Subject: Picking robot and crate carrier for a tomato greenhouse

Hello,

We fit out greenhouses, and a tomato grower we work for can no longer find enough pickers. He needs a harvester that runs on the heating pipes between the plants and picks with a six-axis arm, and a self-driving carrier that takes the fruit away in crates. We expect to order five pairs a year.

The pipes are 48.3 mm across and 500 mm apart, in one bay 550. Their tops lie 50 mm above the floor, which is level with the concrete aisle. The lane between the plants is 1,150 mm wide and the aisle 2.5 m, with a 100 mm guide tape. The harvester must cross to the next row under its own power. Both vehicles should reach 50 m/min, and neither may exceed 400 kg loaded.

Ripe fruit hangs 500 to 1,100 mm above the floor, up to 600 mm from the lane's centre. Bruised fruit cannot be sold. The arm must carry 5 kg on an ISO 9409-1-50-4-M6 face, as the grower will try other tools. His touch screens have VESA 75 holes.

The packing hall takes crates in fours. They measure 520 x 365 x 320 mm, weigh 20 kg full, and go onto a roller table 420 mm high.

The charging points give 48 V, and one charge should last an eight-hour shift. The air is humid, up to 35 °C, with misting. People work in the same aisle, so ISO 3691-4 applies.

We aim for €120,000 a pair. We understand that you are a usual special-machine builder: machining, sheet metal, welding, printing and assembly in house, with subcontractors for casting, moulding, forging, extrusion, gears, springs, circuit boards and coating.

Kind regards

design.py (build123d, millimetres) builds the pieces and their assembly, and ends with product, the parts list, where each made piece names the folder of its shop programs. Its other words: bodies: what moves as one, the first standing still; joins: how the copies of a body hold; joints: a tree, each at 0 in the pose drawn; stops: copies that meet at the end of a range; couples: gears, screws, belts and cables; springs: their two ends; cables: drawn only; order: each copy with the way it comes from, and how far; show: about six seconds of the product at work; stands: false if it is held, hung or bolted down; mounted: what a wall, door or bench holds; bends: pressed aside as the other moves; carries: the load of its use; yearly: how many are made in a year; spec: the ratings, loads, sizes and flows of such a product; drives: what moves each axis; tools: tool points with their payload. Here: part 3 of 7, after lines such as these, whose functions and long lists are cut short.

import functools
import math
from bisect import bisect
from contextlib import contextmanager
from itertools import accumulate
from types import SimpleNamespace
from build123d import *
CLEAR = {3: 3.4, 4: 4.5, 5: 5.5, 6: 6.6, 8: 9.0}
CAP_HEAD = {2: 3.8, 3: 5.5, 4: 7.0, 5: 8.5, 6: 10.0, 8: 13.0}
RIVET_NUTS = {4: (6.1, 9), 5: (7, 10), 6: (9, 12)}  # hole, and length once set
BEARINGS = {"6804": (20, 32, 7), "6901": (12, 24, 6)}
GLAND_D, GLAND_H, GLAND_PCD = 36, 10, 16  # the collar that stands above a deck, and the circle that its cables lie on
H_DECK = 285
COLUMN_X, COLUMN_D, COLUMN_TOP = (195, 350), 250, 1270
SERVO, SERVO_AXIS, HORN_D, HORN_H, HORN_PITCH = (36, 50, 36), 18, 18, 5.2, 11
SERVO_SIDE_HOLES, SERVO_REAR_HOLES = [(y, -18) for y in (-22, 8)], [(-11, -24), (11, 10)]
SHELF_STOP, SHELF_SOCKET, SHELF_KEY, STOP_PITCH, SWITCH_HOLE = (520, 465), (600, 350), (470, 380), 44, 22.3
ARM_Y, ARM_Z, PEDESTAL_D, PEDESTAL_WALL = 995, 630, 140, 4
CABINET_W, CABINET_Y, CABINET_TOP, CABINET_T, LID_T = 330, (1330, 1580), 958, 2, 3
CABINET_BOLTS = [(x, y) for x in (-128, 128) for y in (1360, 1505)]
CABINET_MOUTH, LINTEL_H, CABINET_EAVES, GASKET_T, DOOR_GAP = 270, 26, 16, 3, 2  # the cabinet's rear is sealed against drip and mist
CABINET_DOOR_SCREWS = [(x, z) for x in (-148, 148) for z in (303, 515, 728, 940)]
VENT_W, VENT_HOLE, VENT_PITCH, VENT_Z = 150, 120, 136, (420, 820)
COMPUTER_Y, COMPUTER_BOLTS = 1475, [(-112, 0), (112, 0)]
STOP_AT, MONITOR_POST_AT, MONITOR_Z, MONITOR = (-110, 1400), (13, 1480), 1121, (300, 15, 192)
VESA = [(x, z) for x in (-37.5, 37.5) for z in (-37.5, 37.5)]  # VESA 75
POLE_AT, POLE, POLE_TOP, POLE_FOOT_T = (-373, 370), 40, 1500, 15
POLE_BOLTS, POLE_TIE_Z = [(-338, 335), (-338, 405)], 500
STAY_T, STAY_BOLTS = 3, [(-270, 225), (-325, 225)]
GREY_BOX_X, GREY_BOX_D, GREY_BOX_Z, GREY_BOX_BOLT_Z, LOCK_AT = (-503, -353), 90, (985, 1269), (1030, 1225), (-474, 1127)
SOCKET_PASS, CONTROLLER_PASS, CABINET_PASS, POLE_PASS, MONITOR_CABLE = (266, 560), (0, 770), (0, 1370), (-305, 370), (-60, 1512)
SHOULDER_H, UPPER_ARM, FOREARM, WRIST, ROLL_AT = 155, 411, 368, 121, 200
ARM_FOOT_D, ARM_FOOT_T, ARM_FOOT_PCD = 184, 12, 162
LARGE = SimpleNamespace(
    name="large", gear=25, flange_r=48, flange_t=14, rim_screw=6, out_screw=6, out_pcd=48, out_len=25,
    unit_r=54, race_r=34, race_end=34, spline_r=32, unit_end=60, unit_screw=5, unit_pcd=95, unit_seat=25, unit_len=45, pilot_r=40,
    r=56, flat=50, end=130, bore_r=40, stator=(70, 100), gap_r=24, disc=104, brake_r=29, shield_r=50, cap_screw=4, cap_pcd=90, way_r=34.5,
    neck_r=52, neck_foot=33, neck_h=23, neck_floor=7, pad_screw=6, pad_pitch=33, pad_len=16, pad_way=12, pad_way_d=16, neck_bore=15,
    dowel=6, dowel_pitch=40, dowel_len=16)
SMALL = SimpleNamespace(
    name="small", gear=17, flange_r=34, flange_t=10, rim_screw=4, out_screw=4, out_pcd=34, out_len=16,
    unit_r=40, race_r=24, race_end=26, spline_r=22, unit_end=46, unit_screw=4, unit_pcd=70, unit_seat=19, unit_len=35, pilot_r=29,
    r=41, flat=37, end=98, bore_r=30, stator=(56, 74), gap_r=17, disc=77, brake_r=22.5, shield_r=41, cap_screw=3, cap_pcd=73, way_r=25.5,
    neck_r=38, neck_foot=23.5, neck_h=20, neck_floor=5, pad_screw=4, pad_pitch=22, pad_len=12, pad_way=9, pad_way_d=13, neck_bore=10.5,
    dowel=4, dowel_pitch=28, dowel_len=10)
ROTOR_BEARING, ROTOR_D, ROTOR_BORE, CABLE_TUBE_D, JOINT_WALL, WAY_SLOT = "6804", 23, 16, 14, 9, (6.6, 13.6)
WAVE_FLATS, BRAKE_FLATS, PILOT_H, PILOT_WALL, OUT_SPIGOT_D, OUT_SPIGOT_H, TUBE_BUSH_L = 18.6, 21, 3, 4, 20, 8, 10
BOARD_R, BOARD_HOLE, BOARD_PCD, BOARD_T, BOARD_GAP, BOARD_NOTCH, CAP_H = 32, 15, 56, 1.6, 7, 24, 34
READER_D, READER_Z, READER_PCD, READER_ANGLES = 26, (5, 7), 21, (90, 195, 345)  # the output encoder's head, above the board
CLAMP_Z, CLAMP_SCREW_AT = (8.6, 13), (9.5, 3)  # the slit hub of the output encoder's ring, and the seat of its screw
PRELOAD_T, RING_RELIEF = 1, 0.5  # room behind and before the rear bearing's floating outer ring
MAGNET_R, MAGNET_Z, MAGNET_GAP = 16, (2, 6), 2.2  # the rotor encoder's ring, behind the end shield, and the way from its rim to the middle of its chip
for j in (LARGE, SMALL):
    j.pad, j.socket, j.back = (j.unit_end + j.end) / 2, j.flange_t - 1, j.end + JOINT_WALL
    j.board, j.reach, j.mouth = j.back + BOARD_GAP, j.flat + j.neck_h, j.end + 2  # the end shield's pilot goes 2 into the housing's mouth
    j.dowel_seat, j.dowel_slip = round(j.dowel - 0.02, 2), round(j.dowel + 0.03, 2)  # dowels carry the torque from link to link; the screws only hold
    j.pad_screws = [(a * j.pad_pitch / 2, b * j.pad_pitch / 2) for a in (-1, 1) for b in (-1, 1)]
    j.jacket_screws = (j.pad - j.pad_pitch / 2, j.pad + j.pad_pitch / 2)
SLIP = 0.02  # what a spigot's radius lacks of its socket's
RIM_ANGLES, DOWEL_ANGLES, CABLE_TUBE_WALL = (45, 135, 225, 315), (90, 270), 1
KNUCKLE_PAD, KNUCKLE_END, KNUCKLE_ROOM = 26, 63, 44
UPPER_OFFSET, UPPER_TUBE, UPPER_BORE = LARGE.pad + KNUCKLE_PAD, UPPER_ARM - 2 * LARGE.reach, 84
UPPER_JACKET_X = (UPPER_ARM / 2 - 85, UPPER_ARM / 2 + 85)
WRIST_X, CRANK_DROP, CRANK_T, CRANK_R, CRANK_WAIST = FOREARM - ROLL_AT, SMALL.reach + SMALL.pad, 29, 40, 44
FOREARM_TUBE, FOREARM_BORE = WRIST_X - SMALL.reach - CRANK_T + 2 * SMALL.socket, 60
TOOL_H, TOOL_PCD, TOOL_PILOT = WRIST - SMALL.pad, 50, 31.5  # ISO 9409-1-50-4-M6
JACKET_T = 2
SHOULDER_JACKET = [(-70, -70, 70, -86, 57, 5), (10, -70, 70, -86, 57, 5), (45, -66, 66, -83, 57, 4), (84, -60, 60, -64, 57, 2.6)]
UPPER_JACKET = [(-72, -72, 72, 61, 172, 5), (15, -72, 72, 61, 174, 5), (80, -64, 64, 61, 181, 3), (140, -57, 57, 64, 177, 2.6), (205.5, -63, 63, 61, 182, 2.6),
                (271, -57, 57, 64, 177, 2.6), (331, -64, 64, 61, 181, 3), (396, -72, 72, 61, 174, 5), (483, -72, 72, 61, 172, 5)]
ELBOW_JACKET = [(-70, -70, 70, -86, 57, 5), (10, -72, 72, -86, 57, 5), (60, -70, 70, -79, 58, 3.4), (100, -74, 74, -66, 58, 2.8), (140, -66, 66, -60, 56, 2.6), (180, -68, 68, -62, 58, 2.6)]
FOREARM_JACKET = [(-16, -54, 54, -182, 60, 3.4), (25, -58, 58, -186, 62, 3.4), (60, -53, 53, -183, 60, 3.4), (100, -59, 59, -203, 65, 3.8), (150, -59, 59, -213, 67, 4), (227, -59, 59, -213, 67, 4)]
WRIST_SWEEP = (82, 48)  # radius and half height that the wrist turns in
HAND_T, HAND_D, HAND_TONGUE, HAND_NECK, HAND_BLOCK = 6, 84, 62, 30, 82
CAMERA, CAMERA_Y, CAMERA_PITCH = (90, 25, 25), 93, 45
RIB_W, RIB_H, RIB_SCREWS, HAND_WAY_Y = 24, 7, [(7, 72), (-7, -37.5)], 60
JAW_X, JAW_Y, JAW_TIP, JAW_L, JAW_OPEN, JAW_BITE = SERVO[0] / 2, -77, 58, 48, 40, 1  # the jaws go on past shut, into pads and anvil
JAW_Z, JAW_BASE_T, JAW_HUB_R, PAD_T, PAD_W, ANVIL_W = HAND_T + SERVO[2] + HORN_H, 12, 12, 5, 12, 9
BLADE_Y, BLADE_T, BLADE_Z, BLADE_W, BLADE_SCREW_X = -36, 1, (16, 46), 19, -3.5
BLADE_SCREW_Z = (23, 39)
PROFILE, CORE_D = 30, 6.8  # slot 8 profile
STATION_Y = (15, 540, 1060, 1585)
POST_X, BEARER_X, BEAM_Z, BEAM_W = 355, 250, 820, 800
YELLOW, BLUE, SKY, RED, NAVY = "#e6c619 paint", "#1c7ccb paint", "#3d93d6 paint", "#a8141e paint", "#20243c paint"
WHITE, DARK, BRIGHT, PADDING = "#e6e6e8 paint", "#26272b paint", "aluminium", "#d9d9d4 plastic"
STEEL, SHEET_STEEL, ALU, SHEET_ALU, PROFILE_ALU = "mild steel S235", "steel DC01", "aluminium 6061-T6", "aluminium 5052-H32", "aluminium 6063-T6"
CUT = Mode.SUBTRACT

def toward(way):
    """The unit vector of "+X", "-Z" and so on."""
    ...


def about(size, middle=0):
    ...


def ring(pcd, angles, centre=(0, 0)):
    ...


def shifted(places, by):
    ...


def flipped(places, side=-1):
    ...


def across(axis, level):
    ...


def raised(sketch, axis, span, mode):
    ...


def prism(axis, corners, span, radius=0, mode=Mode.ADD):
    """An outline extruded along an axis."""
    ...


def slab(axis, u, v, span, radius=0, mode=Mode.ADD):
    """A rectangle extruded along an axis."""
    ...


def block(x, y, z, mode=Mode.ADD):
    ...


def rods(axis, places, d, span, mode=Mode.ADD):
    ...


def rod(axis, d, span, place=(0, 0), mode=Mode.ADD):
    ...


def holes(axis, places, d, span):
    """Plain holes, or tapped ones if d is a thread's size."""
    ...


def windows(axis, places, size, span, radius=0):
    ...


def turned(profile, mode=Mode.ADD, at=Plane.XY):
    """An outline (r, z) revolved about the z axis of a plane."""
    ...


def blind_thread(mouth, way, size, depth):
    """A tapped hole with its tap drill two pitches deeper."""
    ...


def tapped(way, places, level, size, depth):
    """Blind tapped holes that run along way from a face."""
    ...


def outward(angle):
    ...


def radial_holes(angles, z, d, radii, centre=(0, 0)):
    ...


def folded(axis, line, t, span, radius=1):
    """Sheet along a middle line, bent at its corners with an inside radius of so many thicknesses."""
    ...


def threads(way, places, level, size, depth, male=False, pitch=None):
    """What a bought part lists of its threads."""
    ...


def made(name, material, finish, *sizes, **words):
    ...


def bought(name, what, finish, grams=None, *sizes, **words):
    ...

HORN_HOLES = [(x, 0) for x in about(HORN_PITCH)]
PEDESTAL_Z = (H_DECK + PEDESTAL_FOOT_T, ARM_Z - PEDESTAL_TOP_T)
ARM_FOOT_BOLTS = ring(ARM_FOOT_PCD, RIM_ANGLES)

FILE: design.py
@made("Pedestal top", STEEL, DARK)
def make_pedestal_top():
    z = (PEDESTAL_Z[1], ARM_Z)
    with BuildPart() as top:
        rod("Z", ARM_FOOT_D + 4, z)
        holes("Z", [(0, 0)], 2 * LARGE.r + 1, z)
        holes("Z", ARM_FOOT_BOLTS, 8, z)
    return top.part


CABINET_Z, ROOF_GLAND = (H_DECK + LID_T, CABINET_TOP - LID_T), 16


@made("Cabinet shell", SHEET_STEEL, BLUE)
def make_cabinet_shell():
    t = CABINET_T
    x, front, rear = (CABINET_W - t) / 2, CABINET_Y[0] + t / 2, CABINET_Y[1] - t / 2
    half = [(CABINET_MOUTH / 2, rear), (x, rear), (x, front)]
    with BuildPart() as shell:
        folded("Z", half + flipped(half[::-1]), t, CABINET_Z)
        holes("Y", CABINET_DOOR_SCREWS, RIVET_NUTS[4][0], about(t, rear))
    return shell.part


@made("Cabinet lintel", SHEET_STEEL, BLUE)
def make_cabinet_lintel():
    """One above and one below the mouth, so that the gasket bears all round."""
    with BuildPart() as lintel:
        block(about(CABINET_MOUTH), (CABINET_Y[1] - CABINET_T, CABINET_Y[1]), about(LINTEL_H))
    return lintel.part


@made("Cabinet floor", STEEL, BLUE)
def make_cabinet_floor():
    z = (H_DECK, CABINET_Z[0])
    with BuildPart() as floor:
        slab("Z", about(CABINET_W), CABINET_Y, z, 4)
        holes("Z", CABINET_BOLTS, CLEAR[6], z)
        holes("Z", shifted(COMPUTER_BOLTS, (0, COMPUTER_Y)), CLEAR[4], z)
        holes("Z", [CABINET_PASS], GLAND_D + 2, z)
    return floor.part


@made("Cabinet top", STEEL, BLUE)
def make_cabinet_top():
    z = (CABINET_Z[1], CABINET_TOP)
    with BuildPart() as top:
        slab("Z", about(CABINET_W), (CABINET_Y[0], CABINET_Y[1] + CABINET_EAVES), z, 4)
        holes("Z", [STOP_AT], SWITCH_HOLE, z)
        holes("Z", [MONITOR_POST_AT], CLEAR[8], z)
        holes("Z", [MONITOR_CABLE], ROOF_GLAND + 0.2, z)
    return top.part


@bought("Roof gland", "cable gland M16 x 1.5, IP68, with sealing ring, for 4 to 8 mm", "black plastic", 9, threads=threads("-Z", [(0, 0)], 0, ROOF_GLAND, 10, True, 1.5))
def make_roof_gland():
    with BuildPart() as gland:
        turned([(0, -10), (ROOF_GLAND / 2, -10), (ROOF_GLAND / 2, 0), (10, 0), (10, 19), (7, 24), (0, 24)])
        prism("Z", ring(24, range(0, 360, 60)), (0, 5))
        holes("Z", [(0, 0)], 6, (-10, 24))
    return gland.part


@bought("Gland nut", "lock nut M16 x 1.5 for a cable gland", "black plastic", 2, threads=threads("+Z", [(0, 0)], 0, ROOF_GLAND, 5, pitch=1.5))
def make_gland_nut():
    with BuildPart() as nut:
        prism("Z", ring(25, range(0, 360, 60)), (0, 5))
        holes("Z", [(0, 0)], ROOF_GLAND, (0, 5))
    return nut.part


CABINET_DOOR_Y = (CABINET_Y[1] + DOOR_GAP, CABINET_Y[1] + DOOR_GAP + CABINET_T)
VENT_HOLES = [(x, z) for x in about(VENT_PITCH) for z in about(VENT_PITCH)]
VENT_SCREWS = [p for z in VENT_Z for p in shifted(VENT_HOLES, (0, z))]


def door_outline(t):
    slab("Y", about(CABINET_W - 8), (CABINET_Z[0] + 3, CABINET_Z[1] - 3), t, 4)


@made("Cabinet door", SHEET_STEEL, BLUE)
def make_cabinet_door():
    t = CABINET_DOOR_Y
    with BuildPart() as door:
        door_outline(t)
        holes("Y", CABINET_DOOR_SCREWS + VENT_SCREWS, CLEAR[4], t)
        windows("Y", [(0, z) for z in VENT_Z], (VENT_HOLE, VENT_HOLE), t, 3)
    return door.part


@made("Door gasket", "foam", "black rubber")
def make_door_gasket():
    """Closed-cell EPDM; the door squeezes it by a third, down to the spacers."""
    t = (CABINET_Y[1], CABINET_Y[1] + GASKET_T)
    with BuildPart() as gasket:
        door_outline(t)
        slab("Y", about(CABINET_MOUTH), (CABINET_Z[0] + LINTEL_H, CABINET_Z[1] - LINTEL_H), t, 4, CUT)
        holes("Y", CABINET_DOOR_SCREWS, 10.5, t)
    return gasket.part


@bought("Filter vent", "louvred enclosure vent 150 x 150 with filter mat and gasket, IP54", "#c9cacc plastic", 140, threads=threads("+Y", VENT_HOLES, 0, 4, 8))
def make_filter_vent():
    with BuildPart() as vent:
        slab("Y", about(VENT_W), about(VENT_W), (0, 12), 5)
        for z in range(-48, 60, 12):
            prism("X", [(0, z + 2), (12, z - 8), (12, z - 2), (0, z + 8)], about(VENT_HOLE - 4), mode=CUT)
        holes("Y", VENT_HOLES, 4, (0, 8))
    return vent.part


@bought("Vision computer", "embedded graphics computer 24 V 100 W, with fan", "#3a3c42 paint", 4200)
def make_vision_computer():
    with BuildPart() as computer:
        slab("Z", about(200), about(150), (0, 240), 5)
        slab("Z", about(240), about(60), (0, 3), 4)
        holes("Z", COMPUTER_BOLTS, CLEAR[4], (0, 3))
    return computer.part


@bought("Stop button", "emergency stop button 22 mm, two channels", "#c8141e plastic", 30, threads=threads("-Z", [(0, 0)], 0, 22, 14, True, 1))
def make_stop_button():
    with BuildPart() as button:
        turned([(0, -38), (10, -38), (10, -14), (11, -14), (11, 0), (14, 0), (14, 4), (9, 4), (9, 10), (15, 11), (15, 17), (10, 21), (0, 22)])
    return button.part


@bought("Key switch", "key switch 22 mm, 48 V 2 A, sealed", "black plastic", 45, threads=threads("-Z", [(0, 0)], 0, 22, 16, True, 1))
def make_key_switch():
    with BuildPart() as switch:
        turned([(0, -38), (10, -38), (10, -16), (11, -16), (11, 0), (14, 0), (14, 8), (12, 10), (0, 10)])
        slab("Y", about(18), (9, 28), about(2), 4)
    return switch.part


@bought("Fixing ring", "fixing ring M22 x 1", "black plastic", 3, threads=threads("+Z", [(0, 0)], 0, 22, 6, pitch=1))
def make_fixing_ring():
    with BuildPart() as fixing:
        rod("Z", 30, (0, 6))
        holes("Z", [(0, 0)], 22, (0, 6))
    return fixing.part


def profile_outline(size):
    """Slot 8 profile: four T-slots round a core that takes an M8 thread."""
    h = size / 2
    slot = [(h, 4.1), (h - 2.2, 4.1), (h - 2.2, 8.2), (h - 5.2, 8.2), (h - 9, 4.4)]
    side = [(h, 1 - h), *[(u, -v) for u, v in slot], *slot[::-1], (h, h - 1)]
    return [(u * c - v * s, u * s + v * c) for c, s in ((1, 0), (0, 1), (-1, 0), (0, -1)) for u, v in side]


def profile_bar(axis, span, threaded=(), size=PROFILE):
    """A length of profile, tapped M8 at the ends named."""
    prism(axis, profile_outline(size), span)
    holes(axis, [(0, 0)], CORE_D, span)
    for end in threaded:
        holes(axis, [(0, 0)], 8, (span[0], span[0] + 20) if end == 0 else (span[1] - 20, span[1]))


MONITOR_BOLT_Z = about(60, MONITOR_Z)
MONITOR_POST_Z = (CABINET_TOP, MONITOR_Z + 50)


@made("Monitor post", PROFILE_ALU, DARK)
def make_monitor_post():
    with BuildPart() as post:
        profile_bar("Z", MONITOR_POST_Z, [0])
        holes("Y", [(0, z) for z in MONITOR_BOLT_Z], CLEAR[8], about(PROFILE))
    return post.part


MONITOR_PLATE_T = 12


@made("Monitor plate", ALU, DARK)
def make_monitor_plate():
    t = (0, MONITOR_PLATE_T)
    with BuildPart() as plate:
        slab("Y", about(96), about(96), t, 6)
        holes("Y", VESA, CLEAR[4], t)
        holes("Y", [(0, z - MONITOR_Z) for z in MONITOR_BOLT_Z], 8, t)
    return plate.part


@bought("Monitor", "touch monitor 13.3 inch, 24 V 10 W, VESA 75", "#3e3e48 plastic", 900, threads=threads("+Y", VESA, 0, 4, 8))
def make_monitor():
    w, depth, h = MONITOR
    with BuildPart() as monitor:
        slab("Y", about(w), about(h), (0, depth), 4)
        block(about(w - 14), (depth - 0.8, depth), about(h - 24), CUT)
        block(about(w), (0, 3), (h / 2 - 64, h / 2 - 62), CUT)
        holes("Y", VESA, 4, (0, 8))
    return monitor.part


POLE_Z = (H_DECK + POLE_FOOT_T, POLE_TOP)


@made("Pole", PROFILE_ALU, BRIGHT)
def make_pole():
    with BuildPart() as pole:
        profile_bar("Z", POLE_Z, [0], POLE)
        holes("Y", [(0, z) for z in GREY_BOX_BOLT_Z], CLEAR[8], about(POLE))
    return pole.part


@made("Pole foot", ALU, BRIGHT)
def make_pole_foot():
    (x, y), z = POLE_AT, (H_DECK, POLE_Z[0])
    with BuildPart() as foot:
        block((x - POLE / 2, x + 47), about(94, y), z)
        holes("Z", [POLE_AT], CLEAR[8], z)
        holes("Z", [POLE_AT], 15, (H_DECK, H_DECK + 6))
        holes("Z", POLE_BOLTS, CLEAR[6], z)
    return foot.part


@made("Pole stay", SHEET_STEEL, YELLOW)
def make_pole_stay():
    """Ties the pole to the left column's head."""
    (x, y), ((inner, row), (outer, _)), rim, z = POLE_AT, STAY_BOLTS, POLE / 2 + 10, (COLUMN_TOP, COLUMN_TOP + STAY_T)
    with BuildPart() as stay:
        prism("Z", [(inner + 15, row - 15), (inner + 15, row + 15), (x + rim, y + rim), (x - rim, y + rim), (x - rim, y - rim), (outer - 15, row - 15)], z, 6)
        windows("Z", [POLE_AT], (POLE + 0.6, POLE + 0.6), z)
        holes("Z", STAY_BOLTS, CLEAR[6], z)
    return stay.part


@bought("Cable tie", "cable tie 4.8 x 300, nylon", "#e8e4d8 plastic", 1.5)
def make_cable_tie():
    """Round the pole and the radio's lead."""
    h = POLE / 2
    with BuildPart() as tie:
        prism("Z", [(-h - 1.2, -h - 1.2), (h + 1, -h - 1.2), (h + 8, 0), (h + 1, h + 1.2), (-h - 1.2, h + 1.2)], about(4.8))
        prism("Z", [(-h, -h), (h, -h), (h + 6.7, 0), (h, h), (-h, h)], about(4.8), mode=CUT)
        block((-h - 7, -h - 1), about(8), about(7))
    return tie.part


GREY_BOX = "wall enclosure 150 x 285 x 90 with cam lock, fitted with a 24 V radio access point"
GREY_BOX_Y = (POLE_AT[1] - POLE / 2 - GREY_BOX_D, POLE_AT[1] - POLE / 2)
GREY_BOX_BOLTS = [(POLE_AT[0], z) for z in GREY_BOX_BOLT_Z]


@bought("Grey box", GREY_BOX, "#b9b9bd paint", 2000, threads=threads("-Y", GREY_BOX_BOLTS, GREY_BOX_Y[1], 8, 12))
def make_grey_box():
    front, rear = GREY_BOX_Y
    inside = [(a + 2, b - 2) for a, b in (GREY_BOX_X, GREY_BOX_Z)]
    with BuildPart() as box:
        slab("Y", GREY_BOX_X, GREY_BOX_Z, (front, front + 14), 3)
        slab("Y", *inside, (front + 14, rear), 3)
        holes("Y", GREY_BOX_BOLTS, 8, (rear - 12, rear))
        holes("Y", [LOCK_AT], 16, (front, front + 10))
    return box.part


@bought("Grey box lock", GREY_BOX, "black plastic", 8)
def make_grey_box_lock():
    front = GREY_BOX_Y[0]
    with BuildPart() as lock:
        rod("Y", 16, (front, front + 10), LOCK_AT)
        rod("Y", 21, (front - 5, front), LOCK_AT)
        block(about(2, LOCK_AT[0]), (front - 5, front - 2), about(10, LOCK_AT[1]), CUT)
    return lock.part


# ---------------------------------------------------------------- arm joints
# A joint's frame: z along its axis with 0 on the output face, x toward the flat that carries its neck.
SIX, THREE, BRAKE_ANGLES = range(30, 360, 60), (60, 180, 300), (90, 210, 330)


def sunk(profile):
    """An outline given as (radius, depth)."""
    return [(r, -depth) for r, depth in profile]


def annulus(inner, outer, depths):
    turned(sunk([(inner, depths[0]), (outer, depths[0]), (outer, depths[1]), (inner, depths[1])]))

def both_sizes(listing, name, *details):
    """Lists a piece once for each joint size; details that are functions get that size."""
    def listed(maker):
        for j in (LARGE, SMALL):
            given = [d(j) if callable(d) else d for d in details]
            words = given.pop() if isinstance(given[-1], dict) else {}
            listing(f"{name} {j.name}", *given, j, **words)(maker)
        return maker
    return listed


def by_size(large, small):
    return lambda j: large if j is LARGE else small


def reducer(j):
    return f"strain wave reducer unit size {j.gear}, 100:1, hollow, with Oldham hub, crossed-roller bearing and lip seal"


def motor(j):
    return f"frameless brushless motor 48 V, {2 * j.bore_r} mm, " + ("2 N m, 520 W" if j is LARGE else "0.5 N m, 190 W")


def brake(j):
    return "spring-applied brake 48 V 8 W, " + ("2.4 N m" if j is LARGE else "0.8 N m")


SEAT_R, JOURNAL_R = BEARINGS[ROTOR_BEARING][1] / 2 - 0.005, BEARINGS[ROTOR_BEARING][0] / 2 + 0.003  # M6 and k5
FLOAT_SEAT_R = BEARINGS[ROTOR_BEARING][1] / 2 + 0.01  # G6: the rear bearing slides in the end shield


def flatted_bore(d, flats, depths):
    """For a shaft with two flats."""
    with BuildSketch(across("Z", -depths[1])) as bore:
        Circle(d / 2)
        Rectangle(flats, d + 1, mode=Mode.INTERSECT)
    raised(bore.sketch, "Z", depths, CUT)


def wave_depths(j):
    return j.unit_end - 13, j.unit_end - 1


def seal_ring(j):
    return j.race_r, j.race_r + 4.5


@both_sizes(bought, "Output bearing outer ring", reducer, "blackened steel", by_size(590, 240))
def make_output_bearing_outer_ring(j):
    top = j.flange_t + 2
    with BuildPart() as race:
        turned(sunk([(seal_ring(j)[1], top), (j.unit_r - 0.5, top), (j.unit_r, top + 0.5), (j.unit_r, j.race_end), (j.race_r + 0.05, j.race_end),
                     (j.race_r + 0.05, j.race_end - 3), (j.race_r + 3.05, j.race_end - 3), (j.race_r + 3.05, top + 6), (j.race_r + 0.05, top + 6),
                     (j.race_r + 0.05, top + 4), (seal_ring(j)[1], top + 4)]))
        holes("Z", ring(j.unit_pcd, SIX), CLEAR[j.unit_screw], (-j.race_end, 0))
        holes("Z", ring(j.unit_pcd, SIX), CAP_HEAD[j.unit_screw] + 0.8, (-j.unit_seat, 0))
    return race.part


@both_sizes(bought, "Output bearing inner ring", reducer, "steel", by_size(480, 200),
            lambda j: {"threads": threads("-Z", ring(j.out_pcd, SIX), -j.flange_t, j.out_screw, j.race_end - j.flange_t - 4)})
def make_output_bearing_inner_ring(j):
    with BuildPart() as race:
        annulus(OUT_SPIGOT_D / 2, j.race_r, (j.flange_t, j.race_end))
        annulus(j.race_r - 1, j.race_r + 3, (j.flange_t + 8.05, j.race_end - 3.05))
        holes("Z", ring(j.out_pcd, SIX), j.out_screw, (4 - j.race_end, 0))
    return race.part


@both_sizes(bought, "Lip seal", reducer, "black rubber", by_size(5, 3))
def make_lip_seal(j):
    inner, outer = seal_ring(j)
    top = j.flange_t + 2
    with BuildPart() as seal:
        turned(sunk([(inner + 1, top), (outer, top), (outer, top + 4), (outer - 1.5, top + 4), (outer - 1.5, top + 1.5), (inner + 1.5, top + 1.5), (inner + 1, top + 3.5), (inner, top + 3)]))
    return seal.part


@both_sizes(bought, "Circular spline", reducer, "steel", by_size(900, 440))
def make_circular_spline(j):
    teeth, recess = wave_depths(j)[0], j.unit_end - PILOT_H - 0.3
    with BuildPart() as spline:
        turned(sunk([(j.race_r + 3, j.race_end), (j.unit_r, j.race_end), (j.unit_r, j.unit_end), (j.pilot_r, j.unit_end), (j.pilot_r, recess),
                     (j.spline_r + 0.1, recess), (j.spline_r + 0.1, teeth), (j.race_r + 3, teeth)]))
        holes("Z", ring(j.unit_pcd, SIX), CLEAR[j.unit_screw], (-j.unit_end, 0))
    return spline.part


@both_sizes(bought, "Flexspline", reducer, "steel", by_size(80, 36))
def make_flexspline(j):
    hub, wall, top = OUT_SPIGOT_D / 2, j.spline_r - 1, j.race_end
    with BuildPart() as cup:
        turned(sunk([(hub, top), (hub + 9, top), (hub + 9, top + 1.5), (j.spline_r, top + 1.5), (j.spline_r, j.unit_end - 1), (wall, j.unit_end - 1), (wall, top + 2.5), (hub + 9, top + 2.5), (hub + 9, top + 4), (hub, top + 4)]))
    return cup.part


@both_sizes(bought, "Wave generator", reducer, "steel", by_size(240, 110))
def make_wave_generator(j):
    with BuildPart() as generator:
        annulus(0, j.spline_r - 1.1, wave_depths(j))
        flatted_bore(2 * JOURNAL_R + 0.04, WAVE_FLATS + 0.06, wave_depths(j))
    return generator.part


@both_sizes(bought, "Stator", motor, "copper", by_size(600, 210))
def make_stator(j):
    top, bottom = j.stator
    with BuildPart() as stator:
        annulus(j.gap_r, j.bore_r - 0.02, (top + 2, bottom - 2))
        annulus(j.gap_r + 1.5, j.bore_r - 4, j.stator)
    return stator.part


@both_sizes(bought, "Rotor magnets", motor, "blackened steel", by_size(245, 55))
def make_rotor_magnets(j):
    with BuildPart() as magnets:
        annulus(ROTOR_D / 2 + 0.02, j.gap_r - 0.5, (j.stator[0] + 2, j.stator[1] - 2))
    return magnets.part


def brake_bolts(j):
    return ring(2 * j.brake_r - 7, BRAKE_ANGLES)


@both_sizes(bought, "Brake body", brake, "blackened steel", by_size(330, 130), lambda j: {"threads": threads("+Z", brake_bolts(j), -j.end, 3, 8)})
def make_brake_body(j):
    with BuildPart() as magnet:
        annulus(BEARINGS[ROTOR_BEARING][1] / 2 - 2, j.brake_r, (j.disc + 2.7, j.end))
        annulus(j.brake_r - 1.5, j.brake_r, (j.disc - 0.2, j.disc + 2.7))
        annulus(ROTOR_D / 2 + 3, j.brake_r, (j.disc - 2, j.disc - 0.2))  # the plate that the springs press the disc against
        holes("Z", [(0, 0)], BEARINGS[ROTOR_BEARING][1] + 0.6, (-j.end, RING_RELIEF - j.end))
        holes("Z", brake_bolts(j), 3, (-j.end, 8 - j.end))
    return magnet.part


@both_sizes(bought, "Brake disc", brake, "steel", by_size(38, 20))
def make_brake_disc(j):
    with BuildPart() as disc:
        annulus(0, j.brake_r - 2, (j.disc, j.disc + 2.5))
        annulus(0, ROTOR_D / 2 + 2, (j.disc - 2.5, j.disc))
        flatted_bore(ROTOR_D + 0.06, BRAKE_FLATS + 0.06, (j.disc - 2.5, j.disc + 2.5))  # it floats on the shaft's flats
    return disc.part


@bought("Preload spring", "wave spring washer for a 32 mm bearing, 26 x 31.6, free height 2.2, 150 N at 1", "steel", 0.8)
def make_preload_spring():
    """As fitted. It bears on the outer ring alone, with more than the wave generator's thrust, and takes up the stack's errors."""
    with BuildPart() as washer:
        annulus(13, 15.8, (0, PRELOAD_T))
    return washer.part


ROTOR_MAGNET = f"encoder magnet ring, two poles across, sintered NdFeB N42, 22 x {2 * MAGNET_R} x 4, on a push-on brass hub, bore {BEARINGS[ROTOR_BEARING][0]}"


@both_sizes(bought, "Rotor encoder ring", ROTOR_MAGNET, "#8a8d92 paint", 15)
def make_rotor_encoder_ring(j):
    with BuildPart() as magnet:
        annulus(JOURNAL_R - 0.01, MAGNET_R, [j.back + z for z in MAGNET_Z])
    return magnet.part


OUTPUT_ENCODER = f"capacitive absolute encoder kit 19 bit, 3.3 V, SPI, {READER_D} x {CABLE_TUBE_D} bore with clamp hub, for board mounting"  # no magnet disturbs it


def cable_tube_depths(j):
    return 1, j.board + CLAMP_Z[1]


def clamp_screw(j):
    return CLAMP_SCREW_AT[0], -j.board - sum(CLAMP_Z) / 2


@both_sizes(bought, "Output encoder ring", OUTPUT_ENCODER, "#3a3028 plastic", 5, lambda j: {"threads": threads("-Y", [clamp_screw(j)], -0.4, 2, 7, pitch=0.4)})
def make_output_encoder_ring(j):
    """One screw frees it from the cable tube, and the board comes off after it."""
    bore, (top, end) = CABLE_TUBE_D / 2, (j.board + z for z in CLAMP_Z)
    with BuildPart() as disc:
        annulus(bore, READER_D / 2, (j.board + READER_Z[1] + 0.6, top))
        annulus(bore, READER_D / 2 - 1, (top, end))
        block((0, READER_D), about(0.8), (-end, -top), CUT)
        block((0, READER_D), about(READER_D), (-top - 0.2, -top), CUT)
        holes("Y", [clamp_screw(j)], 2, (-READER_D, 0))
        holes("Y", [clamp_screw(j)], 2.4, (0, READER_D))
        block((bore + 0.5, READER_D), (CLAMP_SCREW_AT[1], READER_D), (-end, -top), CUT)
    return disc.part


@bought("Output encoder head", OUTPUT_ENCODER, "#14602c plastic", 3)
def make_output_encoder_head():
    """It stands on three feet; z from the board's underside."""
    with BuildPart() as head:
        rod("Z", READER_D, READER_Z)
        rods("Z", ring(READER_PCD, READER_ANGLES), 2.5, (BOARD_T, READER_Z[0]))
        holes("Z", [(0, 0)], BOARD_HOLE, READER_Z)
    return head.part


@bought("Tube bush", f"PTFE-lined plain bush {CABLE_TUBE_D} x {ROTOR_BORE} x {TUBE_BUSH_L}", "zinc steel", 3.5)
def make_tube_bush():
    """In the rotor shaft's rear end; it centres the cable tube at its encoder."""
    with BuildPart() as bush:
        annulus(CABLE_TUBE_D / 2 + 0.03, ROTOR_BORE / 2 + 0.02, (0, TUBE_BUSH_L))
    return bush.part


def output_flange_profile(j):
    r, bore, spigot, end = j.flange_r - SLIP, CABLE_TUBE_D / 2 + 0.025, OUT_SPIGOT_D / 2 - SLIP, j.flange_t + OUT_SPIGOT_H
    return sunk([(bore + 0.5, 0), (r - 1, 0), (r, 1), (r, j.flange_t - 0.5), (r - 0.5, j.flange_t), (spigot, j.flange_t), (spigot, end - 0.5), (spigot - 0.5, end),
                 (bore + 0.5, end), (bore, end - 0.5), (bore, 0.5)])


def rim_depth(j):
    """Of the radial screws that tie a socket to a spigot."""
    return j.socket / 2


@both_sizes(made, "Output flange", ALU, BRIGHT)
def make_output_flange(j):
    with BuildPart() as flange:
        turned(output_flange_profile(j))
        holes("Z", ring(j.out_pcd, SIX), CLEAR[j.out_screw], (-j.flange_t, 0))
        for a in RIM_ANGLES:
            blind_thread(outward(a) * j.flange_r - Vector(0, 0, rim_depth(j)), -outward(a), j.rim_screw, 1.5 * j.rim_screw + 1)
        r, depth = j.dowel_slip / 2, j.dowel + 4
        for a in DOWEL_ANGLES:
            turned([(0, -1), (r, -1), (r, depth), (0, depth + 0.6 * r)], CUT, Plane(outward(a) * j.flange_r - Vector(0, 0, rim_depth(j)), z_dir=-outward(a)))
    return flange.part


def socket_holes(j, z, r, centre=(0, 0)):
    """For the screws and dowels that go through a socket of outside radius r."""
    radial_holes(RIM_ANGLES, z, CLEAR[j.rim_screw], (j.flange_r - 1, r + 1), centre)
    radial_holes(DOWEL_ANGLES, z, j.dowel_seat, (j.flange_r - 1, r + 1), centre)


def spigot_holes(j, z, bore):
    radial_holes(RIM_ANGLES, z, j.rim_screw, (bore - 1, j.flange_r + 1))
    radial_holes(DOWEL_ANGLES, z, j.dowel_slip, (bore - 1, j.flange_r + 1))


def pad_dowels(j, z=0):
    return [(y, z) for y in about(j.dowel_pitch)]


@both_sizes(made, "Cable tube", "stainless steel 304", "stainless steel")
def make_cable_tube(j):
    with BuildPart() as tube:
        annulus(CABLE_TUBE_D / 2 - CABLE_TUBE_WALL, CABLE_TUBE_D / 2, cable_tube_depths(j))
    return tube.part


def front_bearing_depth(j):
    return j.unit_end + 2


def rotor_shaft_profile(j):
    top, bottom, seat, body, bore = wave_depths(j)[0], j.back + MAGNET_Z[1], JOURNAL_R, ROTOR_D / 2, ROTOR_BORE / 2
    shoulder = front_bearing_depth(j) + BEARINGS[ROTOR_BEARING][2]
    return sunk([(bore, top), (seat - 0.5, top), (seat, top + 0.5), (seat, shoulder), (body - 0.3, shoulder), (body, shoulder + 0.3), (body, j.end - 0.3), (body - 0.3, j.end),
                 (seat, j.end), (seat, bottom - 0.5), (seat - 0.5, bottom), (bore + 0.3, bottom), (bore, bottom - 0.3)])


def rotor_flats(j):
    """They drive the wave generator and the brake disc."""
    return (WAVE_FLATS, wave_depths(j)), (BRAKE_FLATS, (j.disc - 3, j.end))


@both_sizes(made, "Rotor shaft", "steel C45", "blackened steel")
def make_rotor_shaft(j):
    with BuildPart() as shaft:
        turned(rotor_shaft_profile(j))
        for flats, (top, bottom) in rotor_flats(j):
            for side in (-1, 1):
                block((side * flats / 2, side * ROTOR_D), about(ROTOR_D), (-bottom, -top), CUT)
    return shaft.part


def housing_bore(j):
    """From the rear mouth to the front: motor room, stator stop, bearing seat, lip, and the pilot that centres the reducer."""
    seat, floor, stop = SEAT_R, j.unit_end + JOINT_WALL, j.stator[0] + 2
    pilot, top = j.pilot_r - 0.01, j.unit_end - PILOT_H
    return [(j.bore_r + 0.5, j.mouth), (j.bore_r, j.mouth - 0.5), (j.bore_r, stop), (j.bore_r - 2, stop), (j.bore_r - 2, floor), (seat + 0.4, floor), (seat, floor - 0.4),
            (seat, front_bearing_depth(j)), (seat - 2, front_bearing_depth(j)), (seat - 2, j.unit_end),
            (j.pilot_r - PILOT_WALL, j.unit_end), (j.pilot_r - PILOT_WALL, top), (pilot - 0.5, top), (pilot, top + 0.5), (pilot, j.unit_end)]


def housing_holes(j):
    tapped("-Z", ring(j.unit_pcd, SIX), -j.unit_end, j.unit_screw, j.unit_len - (j.unit_end - j.unit_seat) + 1)
    tapped("+Z", ring(j.cap_pcd, RIM_ANGLES), -j.mouth, j.cap_screw, 2.5 * j.cap_screw + 0.5)


def housing_profile(j):
    return sunk([(j.r - 1, j.unit_end), (j.r, j.unit_end + 1), (j.r, j.mouth - 0.5), (j.r - 0.5, j.mouth), *housing_bore(j)])


@both_sizes(made, "Joint housing", ALU, NAVY)
def make_joint_housing(j):
    with BuildPart() as housing:
        turned(housing_profile(j))
        block((j.flat, j.r), about(2 * j.r), (-j.mouth, 0), CUT)
        housing_holes(j)
        holes("X", shifted(j.pad_screws, (0, -j.pad)), j.pad_screw, (j.bore_r - 12, j.r))
        holes("X", pad_dowels(j, -j.pad), j.dowel_seat, (j.bore_r - 12, j.r))
        holes("X", [(0, -j.pad - j.pad_way)], j.pad_way_d, (0, j.r))
        for way in ("+Y", "-Y"):
            tapped(way, [(0, -depth) for depth in j.jacket_screws], -j.r * toward(way).Y, 4, 6.5)
    return housing.part


ARM_FOOT_DEPTH = SHOULDER_H - LARGE.reach


def base_housing_profile():
    j, r, top = LARGE, ARM_FOOT_D / 2, ARM_FOOT_DEPTH - ARM_FOOT_T
    return sunk([(j.r - 1, j.unit_end), (j.r, j.unit_end + 1), (j.r, top - 4), (j.r + 4, top), (r - 1, top), (r, top + 1), (r, ARM_FOOT_DEPTH), (j.r, ARM_FOOT_DEPTH),
                 (j.r, j.mouth - 1), (j.r - 1, j.mouth), *housing_bore(j)])


@made("Base housing", ALU, NAVY)
def make_base_housing():
    with BuildPart() as housing:
        turned(base_housing_profile())
        housing_holes(LARGE)
        holes("Z", ARM_FOOT_BOLTS, CLEAR[8], (-ARM_FOOT_DEPTH, 0))
    return housing.part


ROLL_END = ROLL_AT - LARGE.reach


def roll_housing_profile():
    j, r, room = SMALL, LARGE.flange_r - SLIP, SMALL.shield_r + 0.5
    return sunk([(j.r - 1, j.unit_end), (j.r, j.unit_end + 1), (j.r, j.end - 10), (r, j.end - 3), (r, ROLL_END - 1), (r - 1, ROLL_END), (room + 0.5, ROLL_END), (room, ROLL_END - 0.5),
                 (room, j.mouth), *housing_bore(j)])


@made("Roll housing", ALU, NAVY)
def make_roll_housing():
    with BuildPart() as housing:
        turned(roll_housing_profile())
        housing_holes(SMALL)
        spigot_holes(LARGE, rim_depth(LARGE) - ROLL_END, SMALL.shield_r)
    return housing.part


def shield_profile(j):
    seat, width, pilot = FLOAT_SEAT_R, BEARINGS[ROTOR_BEARING][2] + PRELOAD_T, j.bore_r - SLIP
    return sunk([(seat + 0.4, j.end), (pilot - 0.3, j.end), (pilot, j.end + 0.3), (pilot, j.mouth), (j.shield_r - 0.5, j.mouth), (j.shield_r, j.mouth + 0.5),
                 (j.shield_r, j.back - 0.5), (j.shield_r - 0.5, j.back), (13, j.back), (13, j.end + width), (seat, j.end + width), (seat, j.end + 0.4)])


BOARD_BOLTS = ring(BOARD_PCD, THREE)
LEAD_PITCH, LEAD_Y = 6.5, -25  # the motor's three solder holes


def cable_ways(j):
    """Through the end shield: one for the harness, one for the leads of motor and brake."""
    return [Rot(0, 0, a) * Pos(j.way_r, 0) for a in (0, 90)]


def way_slot(places, inset, span, mode):
    with BuildSketch(across("Z", span[0])) as slots:
        with Locations(*places):
            SlotOverall(WAY_SLOT[1] - 2 * inset, WAY_SLOT[0] - 2 * inset, rotation=90)
    raised(slots.sketch, "Z", span, mode)


@both_sizes(made, "End shield", ALU, BRIGHT)
def make_end_shield(j):
    t = (-j.back, -j.end)
    with BuildPart() as shield:
        turned(shield_profile(j))
        holes("Z", ring(j.cap_pcd, RIM_ANGLES), CLEAR[j.cap_screw], t)
        holes("Z", brake_bolts(j), CLEAR[3], t)
        holes("Z", BOARD_BOLTS, 3, t)
        way_slot(cable_ways(j), 0, t, CUT)
    return shield.part


@bought("Cable bush small", "oval cable bush for a 6.6 x 13.6 slot, nylon", "black plastic", 0.2)
def make_oval_bush():
    with BuildPart() as bush:
        way_slot([(0, 0)], -0.02, (-JOINT_WALL, 0), Mode.ADD)
        way_slot([(0, 0)], -0.3, (0, 0.6), Mode.ADD)
        way_slot([(0, 0)], 0.5, (-JOINT_WALL, 0.6), CUT)
    return bush.part


HAND_BUSH_D = 13


@bought("Cable bush large", f"cable bush for a {HAND_BUSH_D} mm hole, nylon", "black plastic", 0.3)
def make_cable_bush():
    r = HAND_BUSH_D / 2
    with BuildPart() as bush:
        turned([(r - 0.6, -5), (r + 0.02, -5), (r + 0.02, 0), (r + 1, 0), (r + 1, 0.6), (r - 0.6, 0.6)])
    return bush.part


@bought("Board spacer", "spacer sleeve 3.2 x 5 x 7, nylon", "#e8e4d8 plastic", 0.1)
def make_board_spacer():
    with BuildPart() as spacer:
        annulus(1.6, 2.5, (0, BOARD_GAP))
    return spacer.part


@made("Driver board", "FR4", "#14602c plastic")
def make_driver_board():
    """Its parts are on top, toward the joint's cap."""
    with BuildPart() as board:
        rod("Z", 2 * BOARD_R, (0, BOARD_T))
        holes("Z", [(0, 0)], BOARD_HOLE, (0, BOARD_T))
        holes("Z", BOARD_BOLTS, 3.2, (0, BOARD_T))
        holes("Z", [(k * LEAD_PITCH, LEAD_Y) for k in (-1, 0, 1)], 1.6, (0, BOARD_T))
        holes("Z", [(BOARD_R, 0)], 2 * (BOARD_R - BOARD_NOTCH), (0, BOARD_T))
    return board.part


CAP_SEAT = 4


@made("Base cap", "PA12", "#20243c plastic", LARGE, True)
@both_sizes(made, "Joint cap", "PA12", "#20243c plastic")
def make_joint_cap(j, entry=False):
    """Closed against spray; only the base's, inside the pedestal, lets the harness in."""
    r, end, bosses = j.shield_r, j.back + CAP_H, ring(j.cap_pcd, RIM_ANGLES)
    with BuildPart() as cap:
        rod("Z", 2 * r, (-end, -j.back))
        fillet(cap.edges().sort_by(Axis.Z)[0], 4)
        rod("Z", 2 * r - 4, (2 - end, -j.back), mode=CUT)
        rods("Z", bosses, CAP_HEAD[j.cap_screw] + 2.7, (2 - end, -j.back))
        holes("Z", bosses[::2], CLEAR[j.cap_screw], (-end, 0))
        holes("Z", bosses[::2], CAP_HEAD[j.cap_screw] + 0.7, (-end, -j.back - CAP_SEAT))
        holes("Z", bosses[1::2], CAP_HEAD[j.cap_screw] + 0.7, (-j.back - j.cap_screw - 1, 0))  # over the two screws that hold the end shield alone
        if entry:
            holes("Z", [(j.way_r, 0)], 16, (-end, 2 - end))
    return cap.part


def neck_profile(j):
    """z from the flat that it is screwed to."""
    mouth, foot = j.neck_h + j.socket, j.neck_foot
    return [(j.neck_bore, 0), (foot, 0), (foot, 5), (j.neck_r, j.neck_h - 2), (j.neck_r, mouth - 0.5), (j.neck_r - 0.5, mouth), (j.flange_r + 0.5, mouth), (j.flange_r, mouth - 0.5),
            (j.flange_r, j.neck_h), (j.flange_r - 3, j.neck_h), (j.flange_r - 3, j.neck_h - 2), (foot - 3, j.neck_floor + 2), (foot - 3, j.neck_floor), (j.neck_bore, j.neck_floor)]


@both_sizes(made, "Neck", ALU, NAVY)
def make_neck(j):
    with BuildPart() as neck:
        turned(neck_profile(j))
        holes("Z", j.pad_screws, CLEAR[j.pad_screw], (0, j.neck_floor))
        holes("Z", [(0, y) for y, _ in pad_dowels(j)], j.dowel_slip, (0, j.neck_floor))
        socket_holes(j, j.neck_h + rim_depth(j), j.neck_r)
    return neck.part


# ---------------------------------------------------------------- arm links
def knuckle_profile():
    j = LARGE
    return [(j.flange_r + 0.5, -j.socket), (j.r - 1, -j.socket), (j.r, 1 - j.socket), (j.r, KNUCKLE_END - 5), (j.r - 5, KNUCKLE_END), (12, KNUCKLE_END), (12, KNUCKLE_END - 5),
            (KNUCKLE_ROOM, KNUCKLE_END - 5), (KNUCKLE_ROOM, 0), (j.flange_r, 0), (j.flange_r, 0.5 - j.socket)]


@made("Knuckle", ALU, NAVY)
def make_knuckle():
    """Ends the upper arm, on a joint's output flange."""
    j = LARGE
    with BuildPart() as knuckle:
        turned(knuckle_profile())
        block((j.flat, j.r), about(2 * j.r), (-j.socket, KNUCKLE_END), CUT)
        holes("X", shifted(j.pad_screws, (0, KNUCKLE_PAD)), j.pad_screw, (0, j.r))
        holes("X", [(0, KNUCKLE_PAD)], 20, (0, j.r))
        holes("X", pad_dowels(j, KNUCKLE_PAD), j.dowel_seat, (0, j.r))
        socket_holes(j, -rim_depth(j), j.r)
    return knuckle.part


def link_tube_profile(j, length, bore):
    r = j.flange_r - SLIP
    return [(bore / 2, 0), (r - 1, 0), (r, 1), (r, length - 1), (r - 1, length), (bore / 2, length)]


UPPER_TUBE_SCREWS = [x - LARGE.reach for x in UPPER_JACKET_X]
WAIST_R, WAIST_Z = UPPER_BORE / 2 + 3, (UPPER_TUBE_SCREWS[0] + 8, UPPER_TUBE_SCREWS[1] - 8)
UPPER_WAIST = [(WAIST_R + 4, WAIST_Z[0]), (WAIST_R, WAIST_Z[0] + 12), (WAIST_R, WAIST_Z[1] - 12), (WAIST_R + 4, WAIST_Z[1])]


@made("Upper arm tube", ALU, NAVY, LARGE, UPPER_TUBE, UPPER_BORE, UPPER_TUBE_SCREWS, UPPER_WAIST)
@made("Forearm tube", ALU, NAVY, SMALL, FOREARM_TUBE, FOREARM_BORE)
def make_link_tube(j, length, bore, jacket_screws=(), waist=None):
    wall = (bore / 2 - 1, j.flange_r + 1)
    with BuildPart() as tube:
        turned(link_tube_profile(j, length, bore))
        if waist:
            turned(waist, CUT)
        for z in (rim_depth(j), length - rim_depth(j)):
            spigot_holes(j, z, bore / 2)
        for z in jacket_screws:
            radial_holes((90, 270), z, 4, wall)
    return tube.part


CRANK_Z, CRANK_BORE, CRANK_WAY = (-SMALL.socket, CRANK_T - SMALL.socket), 60, 24


@made("Forearm crank", ALU, NAVY)
def make_forearm_crank():
    """Sets the forearm tube off to the side, so that the wrist turns all round; z from the roll joint's output face."""
    j, ends, (low, high) = SMALL, [(0, 0), (CRANK_DROP, 0)], CRANK_Z
    with BuildPart() as crank:
        with BuildSketch(across("Z", low)) as outline:
            with Locations(*ends):
                Circle(CRANK_R)
            with Locations((CRANK_DROP / 2, 0)):
                Rectangle(CRANK_DROP, CRANK_WAIST)
            fillet([v for v in outline.vertices() if abs(abs(v.Y) - CRANK_WAIST / 2) < 0.01], 9)
        raised(outline.sketch, "Z", CRANK_Z, Mode.ADD)
        holes("Z", ends, CRANK_BORE, CRANK_Z)
        block((0, CRANK_DROP), about(CRANK_WAY), CRANK_Z, CUT)
        holes("Z", ends[:1], 2 * j.flange_r, (low, 0))
        holes("Z", ends[1:], 2 * j.flange_r, (high - j.socket, high))
        socket_holes(j, -rim_depth(j), CRANK_R)
        socket_holes(j, high - j.socket + rim_depth(j), CRANK_R, ends[1])
    return crank.part


TOOL_BOLTS, TOOL_DOWELS, DOWEL_SEAT, TOOL_FACE_T, HAND_CABLE_Z = ring(TOOL_PCD, RIM_ANGLES), ring(TOOL_PCD, (0, 180)), LARGE.dowel_seat, 14, 22


def tool_flange_profile():
    j, pilot = SMALL, TOOL_PILOT / 2
    return [(j.flange_r + 0.5, -j.socket), (CRANK_R - 0.5, -j.socket), (CRANK_R, 0.5 - j.socket), (CRANK_R, 6), (j.flange_r, 12), (j.flange_r, TOOL_H - 10),
            (31.5, TOOL_H - 7.5), (31.5, TOOL_H - 0.5), (31, TOOL_H), (pilot, TOOL_H), (pilot, TOOL_H - 5), (10, TOOL_H - 5), (10, TOOL_H - TOOL_FACE_T),
            (j.flange_r - 4, TOOL_H - TOOL_FACE_T), (j.flange_r - 4, 0), (j.flange_r, 0), (j.flange_r, 0.5 - j.socket)]


@made("Tool flange", ALU, NAVY)
def make_tool_flange():
    j, face = SMALL, (TOOL_H - TOOL_FACE_T, TOOL_H)
    with BuildPart() as flange:
        turned(tool_flange_profile())
        holes("Z", TOOL_BOLTS, 6, face)
        holes("Z", TOOL_DOWELS, DOWEL_SEAT, face)
        socket_holes(j, -rim_depth(j), CRANK_R)
        radial_holes([90], HAND_CABLE_Z, HAND_BUSH_D, (j.flange_r - 6, CRANK_R + 1))
    return flange.part


# ---------------------------------------------------------------- arm jacket
def section(x, y0, y1, z0, z1, n):
    """A rounded outline across X; n: 2 an ellipse, 3 full, 6 nearly square."""
    y, half, mid, edges = (y0 + y1) / 2, (y1 - y0) / 2, (z0 + z1) / 2, []
    for high in (z1 - mid, z0 - mid):
        turns = [k * math.pi / 400 for k in range(401)]
        rise = [abs(math.sin(t)) ** (2 / n) if 0 < k < 400 else 0 for k, t in enumerate(turns)]
        fine = [Vector(x, y + half * math.copysign(abs(math.cos(t)) ** (2 / n), math.cos(t)), mid + high * r) for t, r in zip(turns, rise)]
        run = [0, *accumulate((b - a).length for a, b in zip(fine, fine[1:]))]
        spots = [(bisect(run, s := run[-1] * k / 12) - 1, s) for k in range(1, 12)]
        points = [fine[0], *(fine[i] + (fine[i + 1] - fine[i]) * ((s - run[i]) / (run[i + 1] - run[i])) for i, s in spots), fine[-1]]
        ways = [Vector(0, 0, way * high).normalized() * (run[-1] / 12) for way in (1, -1)]
        edges.append(Edge.make_spline(points, ways, parameters=list(range(13)), scale=False))
    return Wire(edges)


def rounded(row, depth, how):
    """Rows that close an end over depth: a barrel about "z", or "flat" with an edge of that radius."""
    x, y0, y1, z0, z1, n = row
    out = []
    for f in (0.12, 0.2, 0.3, 0.4, 0.5, 0.6, 0.7, 0.8, 0.87, 0.93, 0.97, 0.99, 1):
        edge = abs(depth) * (1 - f)
        side, top = (edge, edge) if how == "flat" else ((y1 - y0) / 2 * (1 - f), 14 * (1 - f) ** 3)
        out.append((x + depth * (1 - math.sqrt(1 - f * f)), y0 + side, y1 - side, z0 + top, z1 - top, n))
    return out


def even(rows):
    """Rows at even steps, on curves that pass through the given ones and never overshoot them."""
    steps = [math.hypot(b[0] - a[0], max(abs(v - u) for u, v in zip(a[1:5], b[1:5]))) for a, b in zip(rows, rows[1:])]
    rates = [[(v - u) / h for u, v in zip(a, b)] for a, b, h in zip(rows, rows[1:], steps)]
    slopes = [rates[0], *([2 * p * q / (p + q) if p * q > 0 else 0 for p, q in zip(a, b)] for a, b in zip(rates, rates[1:])), rates[-1]]
    out, count = [], min(max(round(sum(steps) / 15), 20), 40)
    for i in range(count):
        s, k = i * sum(steps) / (count - 1), 0
        while k < len(steps) - 1 and s > steps[k]:
            s, k = s - steps[k], k + 1
        t, h = s / steps[k], steps[k]
        out.append([(1 + 2 * t) * (1 - t) ** 2 * a + t * (1 - t) ** 2 * h * p + t * t * (3 - 2 * t) * b + t * t * (t - 1) * h * q for a, b, p, q in zip(rows[k], rows[k + 1], slopes[k], slopes[k + 1])])
    return out


@functools.cache
def sleeve(rows, wall, start, end):
    """A smooth solid through rows, or with wall the room inside it. start, end: (depth, "z" or "flat") closes that end; None leaves it open."""
    rows = [(x, y0 + wall, y1 - wall, z0 + wall, z1 - wall, n) for x, y0, y1, z0, z1, n in rows]
    for way, how in ((1, start), (-1, end)):
        first, *rest = rows[::way]
        first = (first[0] + way * (wall if how else -wall), *first[1:])
        rows = ((rounded(first, way * (how[0] - wall), how[1]) if how else [first]) + rest)[::way]
    return Solid.make_loft([section(*row) for row in even(rows)])


JACKET_SEAT, JACKET_SEAM = 3, 0.1


def jacket_half(rows, start, end, screws, link_r):
    """The half on the +y side, on posts that stand on the link."""
    rows = tuple(rows)
    posts = [Solid.make_cylinder(7, 60, Plane((x, link_r, z), z_dir=(0, 1, 0))) for x, z in screws]
    add(sleeve(rows, 0, start, end))
    add(sleeve(rows, JACKET_T, start, end).cut(*posts), mode=CUT)
    block((-600, 600), (-200, JACKET_SEAM), (-300, 300), CUT)
    holes("Y", screws, CLEAR[4], (0, 150))
    holes("Y", screws, 9, (link_r + JACKET_SEAT, 150))


BARREL_SCREWS = [(0, LARGE.pad - depth) for depth in LARGE.jacket_screws]
UPPER_SCREWS = [(x, UPPER_OFFSET) for x in UPPER_JACKET_X]
FOREARM_SCREWS = [(WRIST_X, -SMALL.reach - depth) for depth in SMALL.jacket_screws]
CLOTH = "#20243c plastic"


@made("Shoulder jacket left", "PA12", CLOTH, SHOULDER_JACKET, 1)
@made("Shoulder jacket right", "PA12", CLOTH, SHOULDER_JACKET, -1)
@made("Elbow jacket left", "PA12", CLOTH, ELBOW_JACKET, 1)
@made("Elbow jacket right", "PA12", CLOTH, ELBOW_JACKET, -1)
def make_barrel_jacket(rows, side):
    with BuildPart() as jacket:
        jacket_half(rows, (68, "z"), None, BARREL_SCREWS, LARGE.r)
        holes("Z", [(0, 0)], 2 * LARGE.unit_r + 4, (30, 100))
        if side < 0:
            mirror(about=Plane.XZ, mode=Mode.REPLACE)
    return jacket.part


@made("Upper arm jacket", "PA12", CLOTH)
def make_upper_arm_jacket():
    with BuildPart() as jacket:
        jacket_half(UPPER_JACKET, (70, "z"), (70, "z"), UPPER_SCREWS, LARGE.flange_r)
        holes("Z", [(0, 0), (UPPER_ARM, 0)], 2 * LARGE.unit_r + 6, (0, 90))
    return jacket.part


@made("Forearm jacket left", "PA12", CLOTH, 1)
@made("Forearm jacket right", "PA12", CLOTH, -1)
def make_forearm_jacket(side):
    sweep, half = WRIST_SWEEP
    with BuildPart() as jacket:
        jacket_half(FOREARM_JACKET, (9, "flat"), (57, "z"), FOREARM_SCREWS, SMALL.r)
        holes("X", [(0, 0)], 2 * SMALL.unit_r + 6, (-30, 0))
        holes("Z", [(WRIST_X, 0)], 2 * sweep, (-half, half))
        if side < 0:
            mirror(about=Plane.XZ, mode=Mode.REPLACE)
    return jacket.part


# ---------------------------------------------------------------- hand
CAMERA_BOLTS = [(x, CAMERA_Y) for x in about(CAMERA_PITCH)]
JAW_SERVO_BOLTS = [(side * JAW_X - x, JAW_Y - y) for side in (-1, 1) for x, y in SERVO_REAR_HOLES]
JAW_SERVO_Y = (JAW_Y - SERVO_AXIS, JAW_Y - SERVO_AXIS + SERVO[1])


@made("Hand plate", ALU, WHITE)
def make_hand_plate():
    t = (0, HAND_T)
    with BuildPart() as plate:
        rod("Z", HAND_D, t)
        slab("Z", about(HAND_TONGUE), (0, CAMERA_Y + 9), t, 4)
        block(about(HAND_NECK), (JAW_Y, 0), t)
        slab("Z", about(HAND_BLOCK), (JAW_SERVO_Y[0], JAW_SERVO_Y[1] - 3), t, 3)
        holes("Z", TOOL_BOLTS, CLEAR[6], t)
        holes("Z", TOOL_DOWELS, 6.1, t)
        holes("Z", CAMERA_BOLTS + JAW_SERVO_BOLTS + RIB_SCREWS, CLEAR[3], t)
        windows("Z", [(0, HAND_WAY_Y - 3)], (7, 16), t, 3)
    return plate.part


@made("Hand rib", "PA12", "#e6e6e8 plastic")
def make_hand_rib():
    """Covers the jaw servos' lead."""
    y = (JAW_SERVO_Y[1] + 3.5, CAMERA_Y - CAMERA[1] / 2 - 1)
    with BuildPart() as rib:
        slab("Z", about(RIB_W), y, (HAND_T, HAND_T + RIB_H), 2)
        block(about(5), (y[0], HAND_WAY_Y + 5), (HAND_T, HAND_T + RIB_H - 2), CUT)
        holes("Z", RIB_SCREWS, 4, (HAND_T, HAND_T + 5.5))
    return rib.part


DOWELS = {(6, 16): "Dowel", (4, 10): "Dowel small"}
# Those that go through a socket end in a blind hole, so they have a thread to be drawn by
PULL_DOWELS, PULL_THREAD = {(6, 16): "Pull dowel", (6, 12): "Pull dowel short", (4, 10): "Pull dowel small"}, {6: (4, 0.7, 6), 4: (2.5, 0.45, 5)}


def make_dowel(d, length, thread=None):
    with BuildPart() as dowel:
        rod("Z", d, (0, length))
        chamfer(dowel.edges().filter_by(GeomType.CIRCLE), 0.1 * d)
        if thread:
            holes("Z", [(0, 0)], thread[0], (length - thread[2], length))
    return dowel.part


for (d, length), name in DOWELS.items():
    bought(name, f"ISO2338 {d}x{length}", "steel", None, d, length)(make_dowel)
for (d, length), name in PULL_DOWELS.items():
    size, pitch, depth = PULL_THREAD[d]
    bought(name, f"pull dowel {d} m6 x {length} with M{size} extraction thread and air flat, DIN 7979 D", "steel", round(0.0061 * (d * d * length - size * size * depth), 1),
           d, length, PULL_THREAD[d], threads=threads("-Z", [(0, 0)], length, size, depth, pitch=pitch))(make_dowel)

DEPTH_CAMERA = "stereo depth camera 90 x 25 x 25, GMSL, 12 V over its coax"


@bought("Depth camera", DEPTH_CAMERA, "#9a9ca2 paint", 66, threads=threads("+Z", [(x, 0) for x, _ in CAMERA_BOLTS], 0, 3, 5))
def make_depth_camera():
    w, h, depth = CAMERA
    with BuildPart() as camera:
        slab("Z", about(w), about(h), (0, depth), h / 2 - 0.1)
        slab("Z", about(w - 7), about(h - 7), (depth - 2, depth), h / 2 - 3.6, CUT)
        holes("Z", [(x, 0) for x, _ in CAMERA_BOLTS], 3, (0, 5))
    return camera.part


@bought("Depth camera window", DEPTH_CAMERA, "black plastic", 4)
def make_depth_camera_window():
    w, h, depth = CAMERA
    with BuildPart() as window:
        slab("Z", about(w - 7), about(h - 7), (depth - 2, depth - 0.2), h / 2 - 3.6)
        holes("Z", [(x, 0) for x in (-32, -17, 4, 32)], 9, (depth - 1, depth))
    return window.part


HAND_COVER_SCREWS = [(JAW_Y - y, HAND_T + SERVO[2] + z) for y, z in SERVO_SIDE_HOLES]


@made("Hand cover", "PA12", "#e6e6e8 plastic")
def make_hand_cover():
    low, high = JAW_SERVO_Y
    front, inner = HAND_T + SERVO[2], 2 * SERVO[0] + 0.3
    with BuildPart() as cover:
        slab("Z", about(HAND_BLOCK), (low + 4, high + 3), (HAND_T + 0.3, front + 3.5), 2)
        block(about(inner), (low, high + 0.3), (0, front + 0.3), CUT)
        block(about(inner), (low, JAW_Y + 14), (0, front + 4), CUT)
        holes("X", HAND_COVER_SCREWS, CLEAR[3], about(HAND_BLOCK))
        holes("Y", [(0, HAND_T + 2.5)], 6, (high, high + 4))
    return cover.part


@bought("Finger pad", "self-adhesive silicone rubber strip 12 x 5, 30 Shore A", "black rubber", 2, material="silicone")
def make_finger_pad():
    """Shut, the two stand 2 apart, and hold a 4.5 mm stalk with about 20 N."""
    with BuildPart() as pad:
        block(about(PAD_T), (-JAW_TIP, PAD_W - JAW_TIP), BLADE_Z)
    return pad.part


ANVIL_Y = about(ANVIL_W, BLADE_Y)


@bought("Anvil strip", "self-adhesive cutting strip 9 x 6, polyurethane rubber 90 Shore A", "black rubber", 2.3, material="rubber")
def make_anvil_strip():
    with BuildPart() as strip:
        block((JAW_HUB_R, JAW_X), ANVIL_Y, (BLADE_Z[0] - 2, JAW_L))
    return strip.part

@made("Blade finger", ALU, "#77787e paint", 1)
@made("Anvil finger", ALU, "#77787e paint", -1)
def make_finger(side):
    """About its servo's axis. Soft pads on the tips hold the stalk while the blade cuts it above them, into the other finger's anvil."""
    r, ledge = JAW_HUB_R, BLADE_Y if side > 0 else ANVIL_Y[1]
    tip, heel = (-r, -JAW_TIP), (7, ledge)
    with BuildPart() as finger:
        with BuildSketch() as jaw:
            with BuildLine():
                RadiusArc(tip, heel, -27)
                Polyline(heel, (-r, ledge), tip)
            make_face()
        raised(jaw.sketch, "Z", (0, JAW_L), Mode.ADD)
        with BuildSketch() as base:
            with BuildLine():
                ThreePointArc((r, 0), (0, r), (-r, 0))
                Polyline((-r, 0), (-r, ledge), heel, (r, 0))
            make_face()
        raised(base.sketch, "Z", (0, JAW_BASE_T), Mode.ADD)
        holes("Z", HORN_HOLES, CLEAR[3], (0, JAW_BASE_T))
        if side > 0:
            tapped("-Y", [(BLADE_SCREW_X, z) for z in BLADE_SCREW_Z], BLADE_Y, 3, 7)
        else:
            mirror(about=Plane.YZ, mode=Mode.REPLACE)
    return finger.part


@bought("Insert M3", "INSERT M3x4", "brass")
def make_insert():
    with BuildPart() as insert:
        annulus(1.5, 2, (0, 4))
    return insert.part


BLADE_EDGE, BLADE_ANGLE = -JAW_X - 0.5, 20  # shut, it is already in the anvil


@made("Blade", "stainless steel 420", "stainless steel")
def make_blade():
    """Flat on its ledge, with y along the finger."""
    bevel = BLADE_T / math.tan(math.radians(BLADE_ANGLE))
    with BuildPart() as blade:
        prism("Y", [(BLADE_EDGE, 0), (BLADE_EDGE + BLADE_W, 0), (BLADE_EDGE + BLADE_W, BLADE_T), (BLADE_EDGE + bevel, BLADE_T)], (-BLADE_Z[1], -BLADE_Z[0]))
        holes("Z", [(BLADE_SCREW_X, -z) for z in BLADE_SCREW_Z], CLEAR[3], (0, BLADE_T))
    return blade.part


# ---------------------------------------------------------------- carrier: frame
FRAME_BOLTS = [(x, y) for x in (-BEARER_X, BEARER_X) for y in STATION_Y]
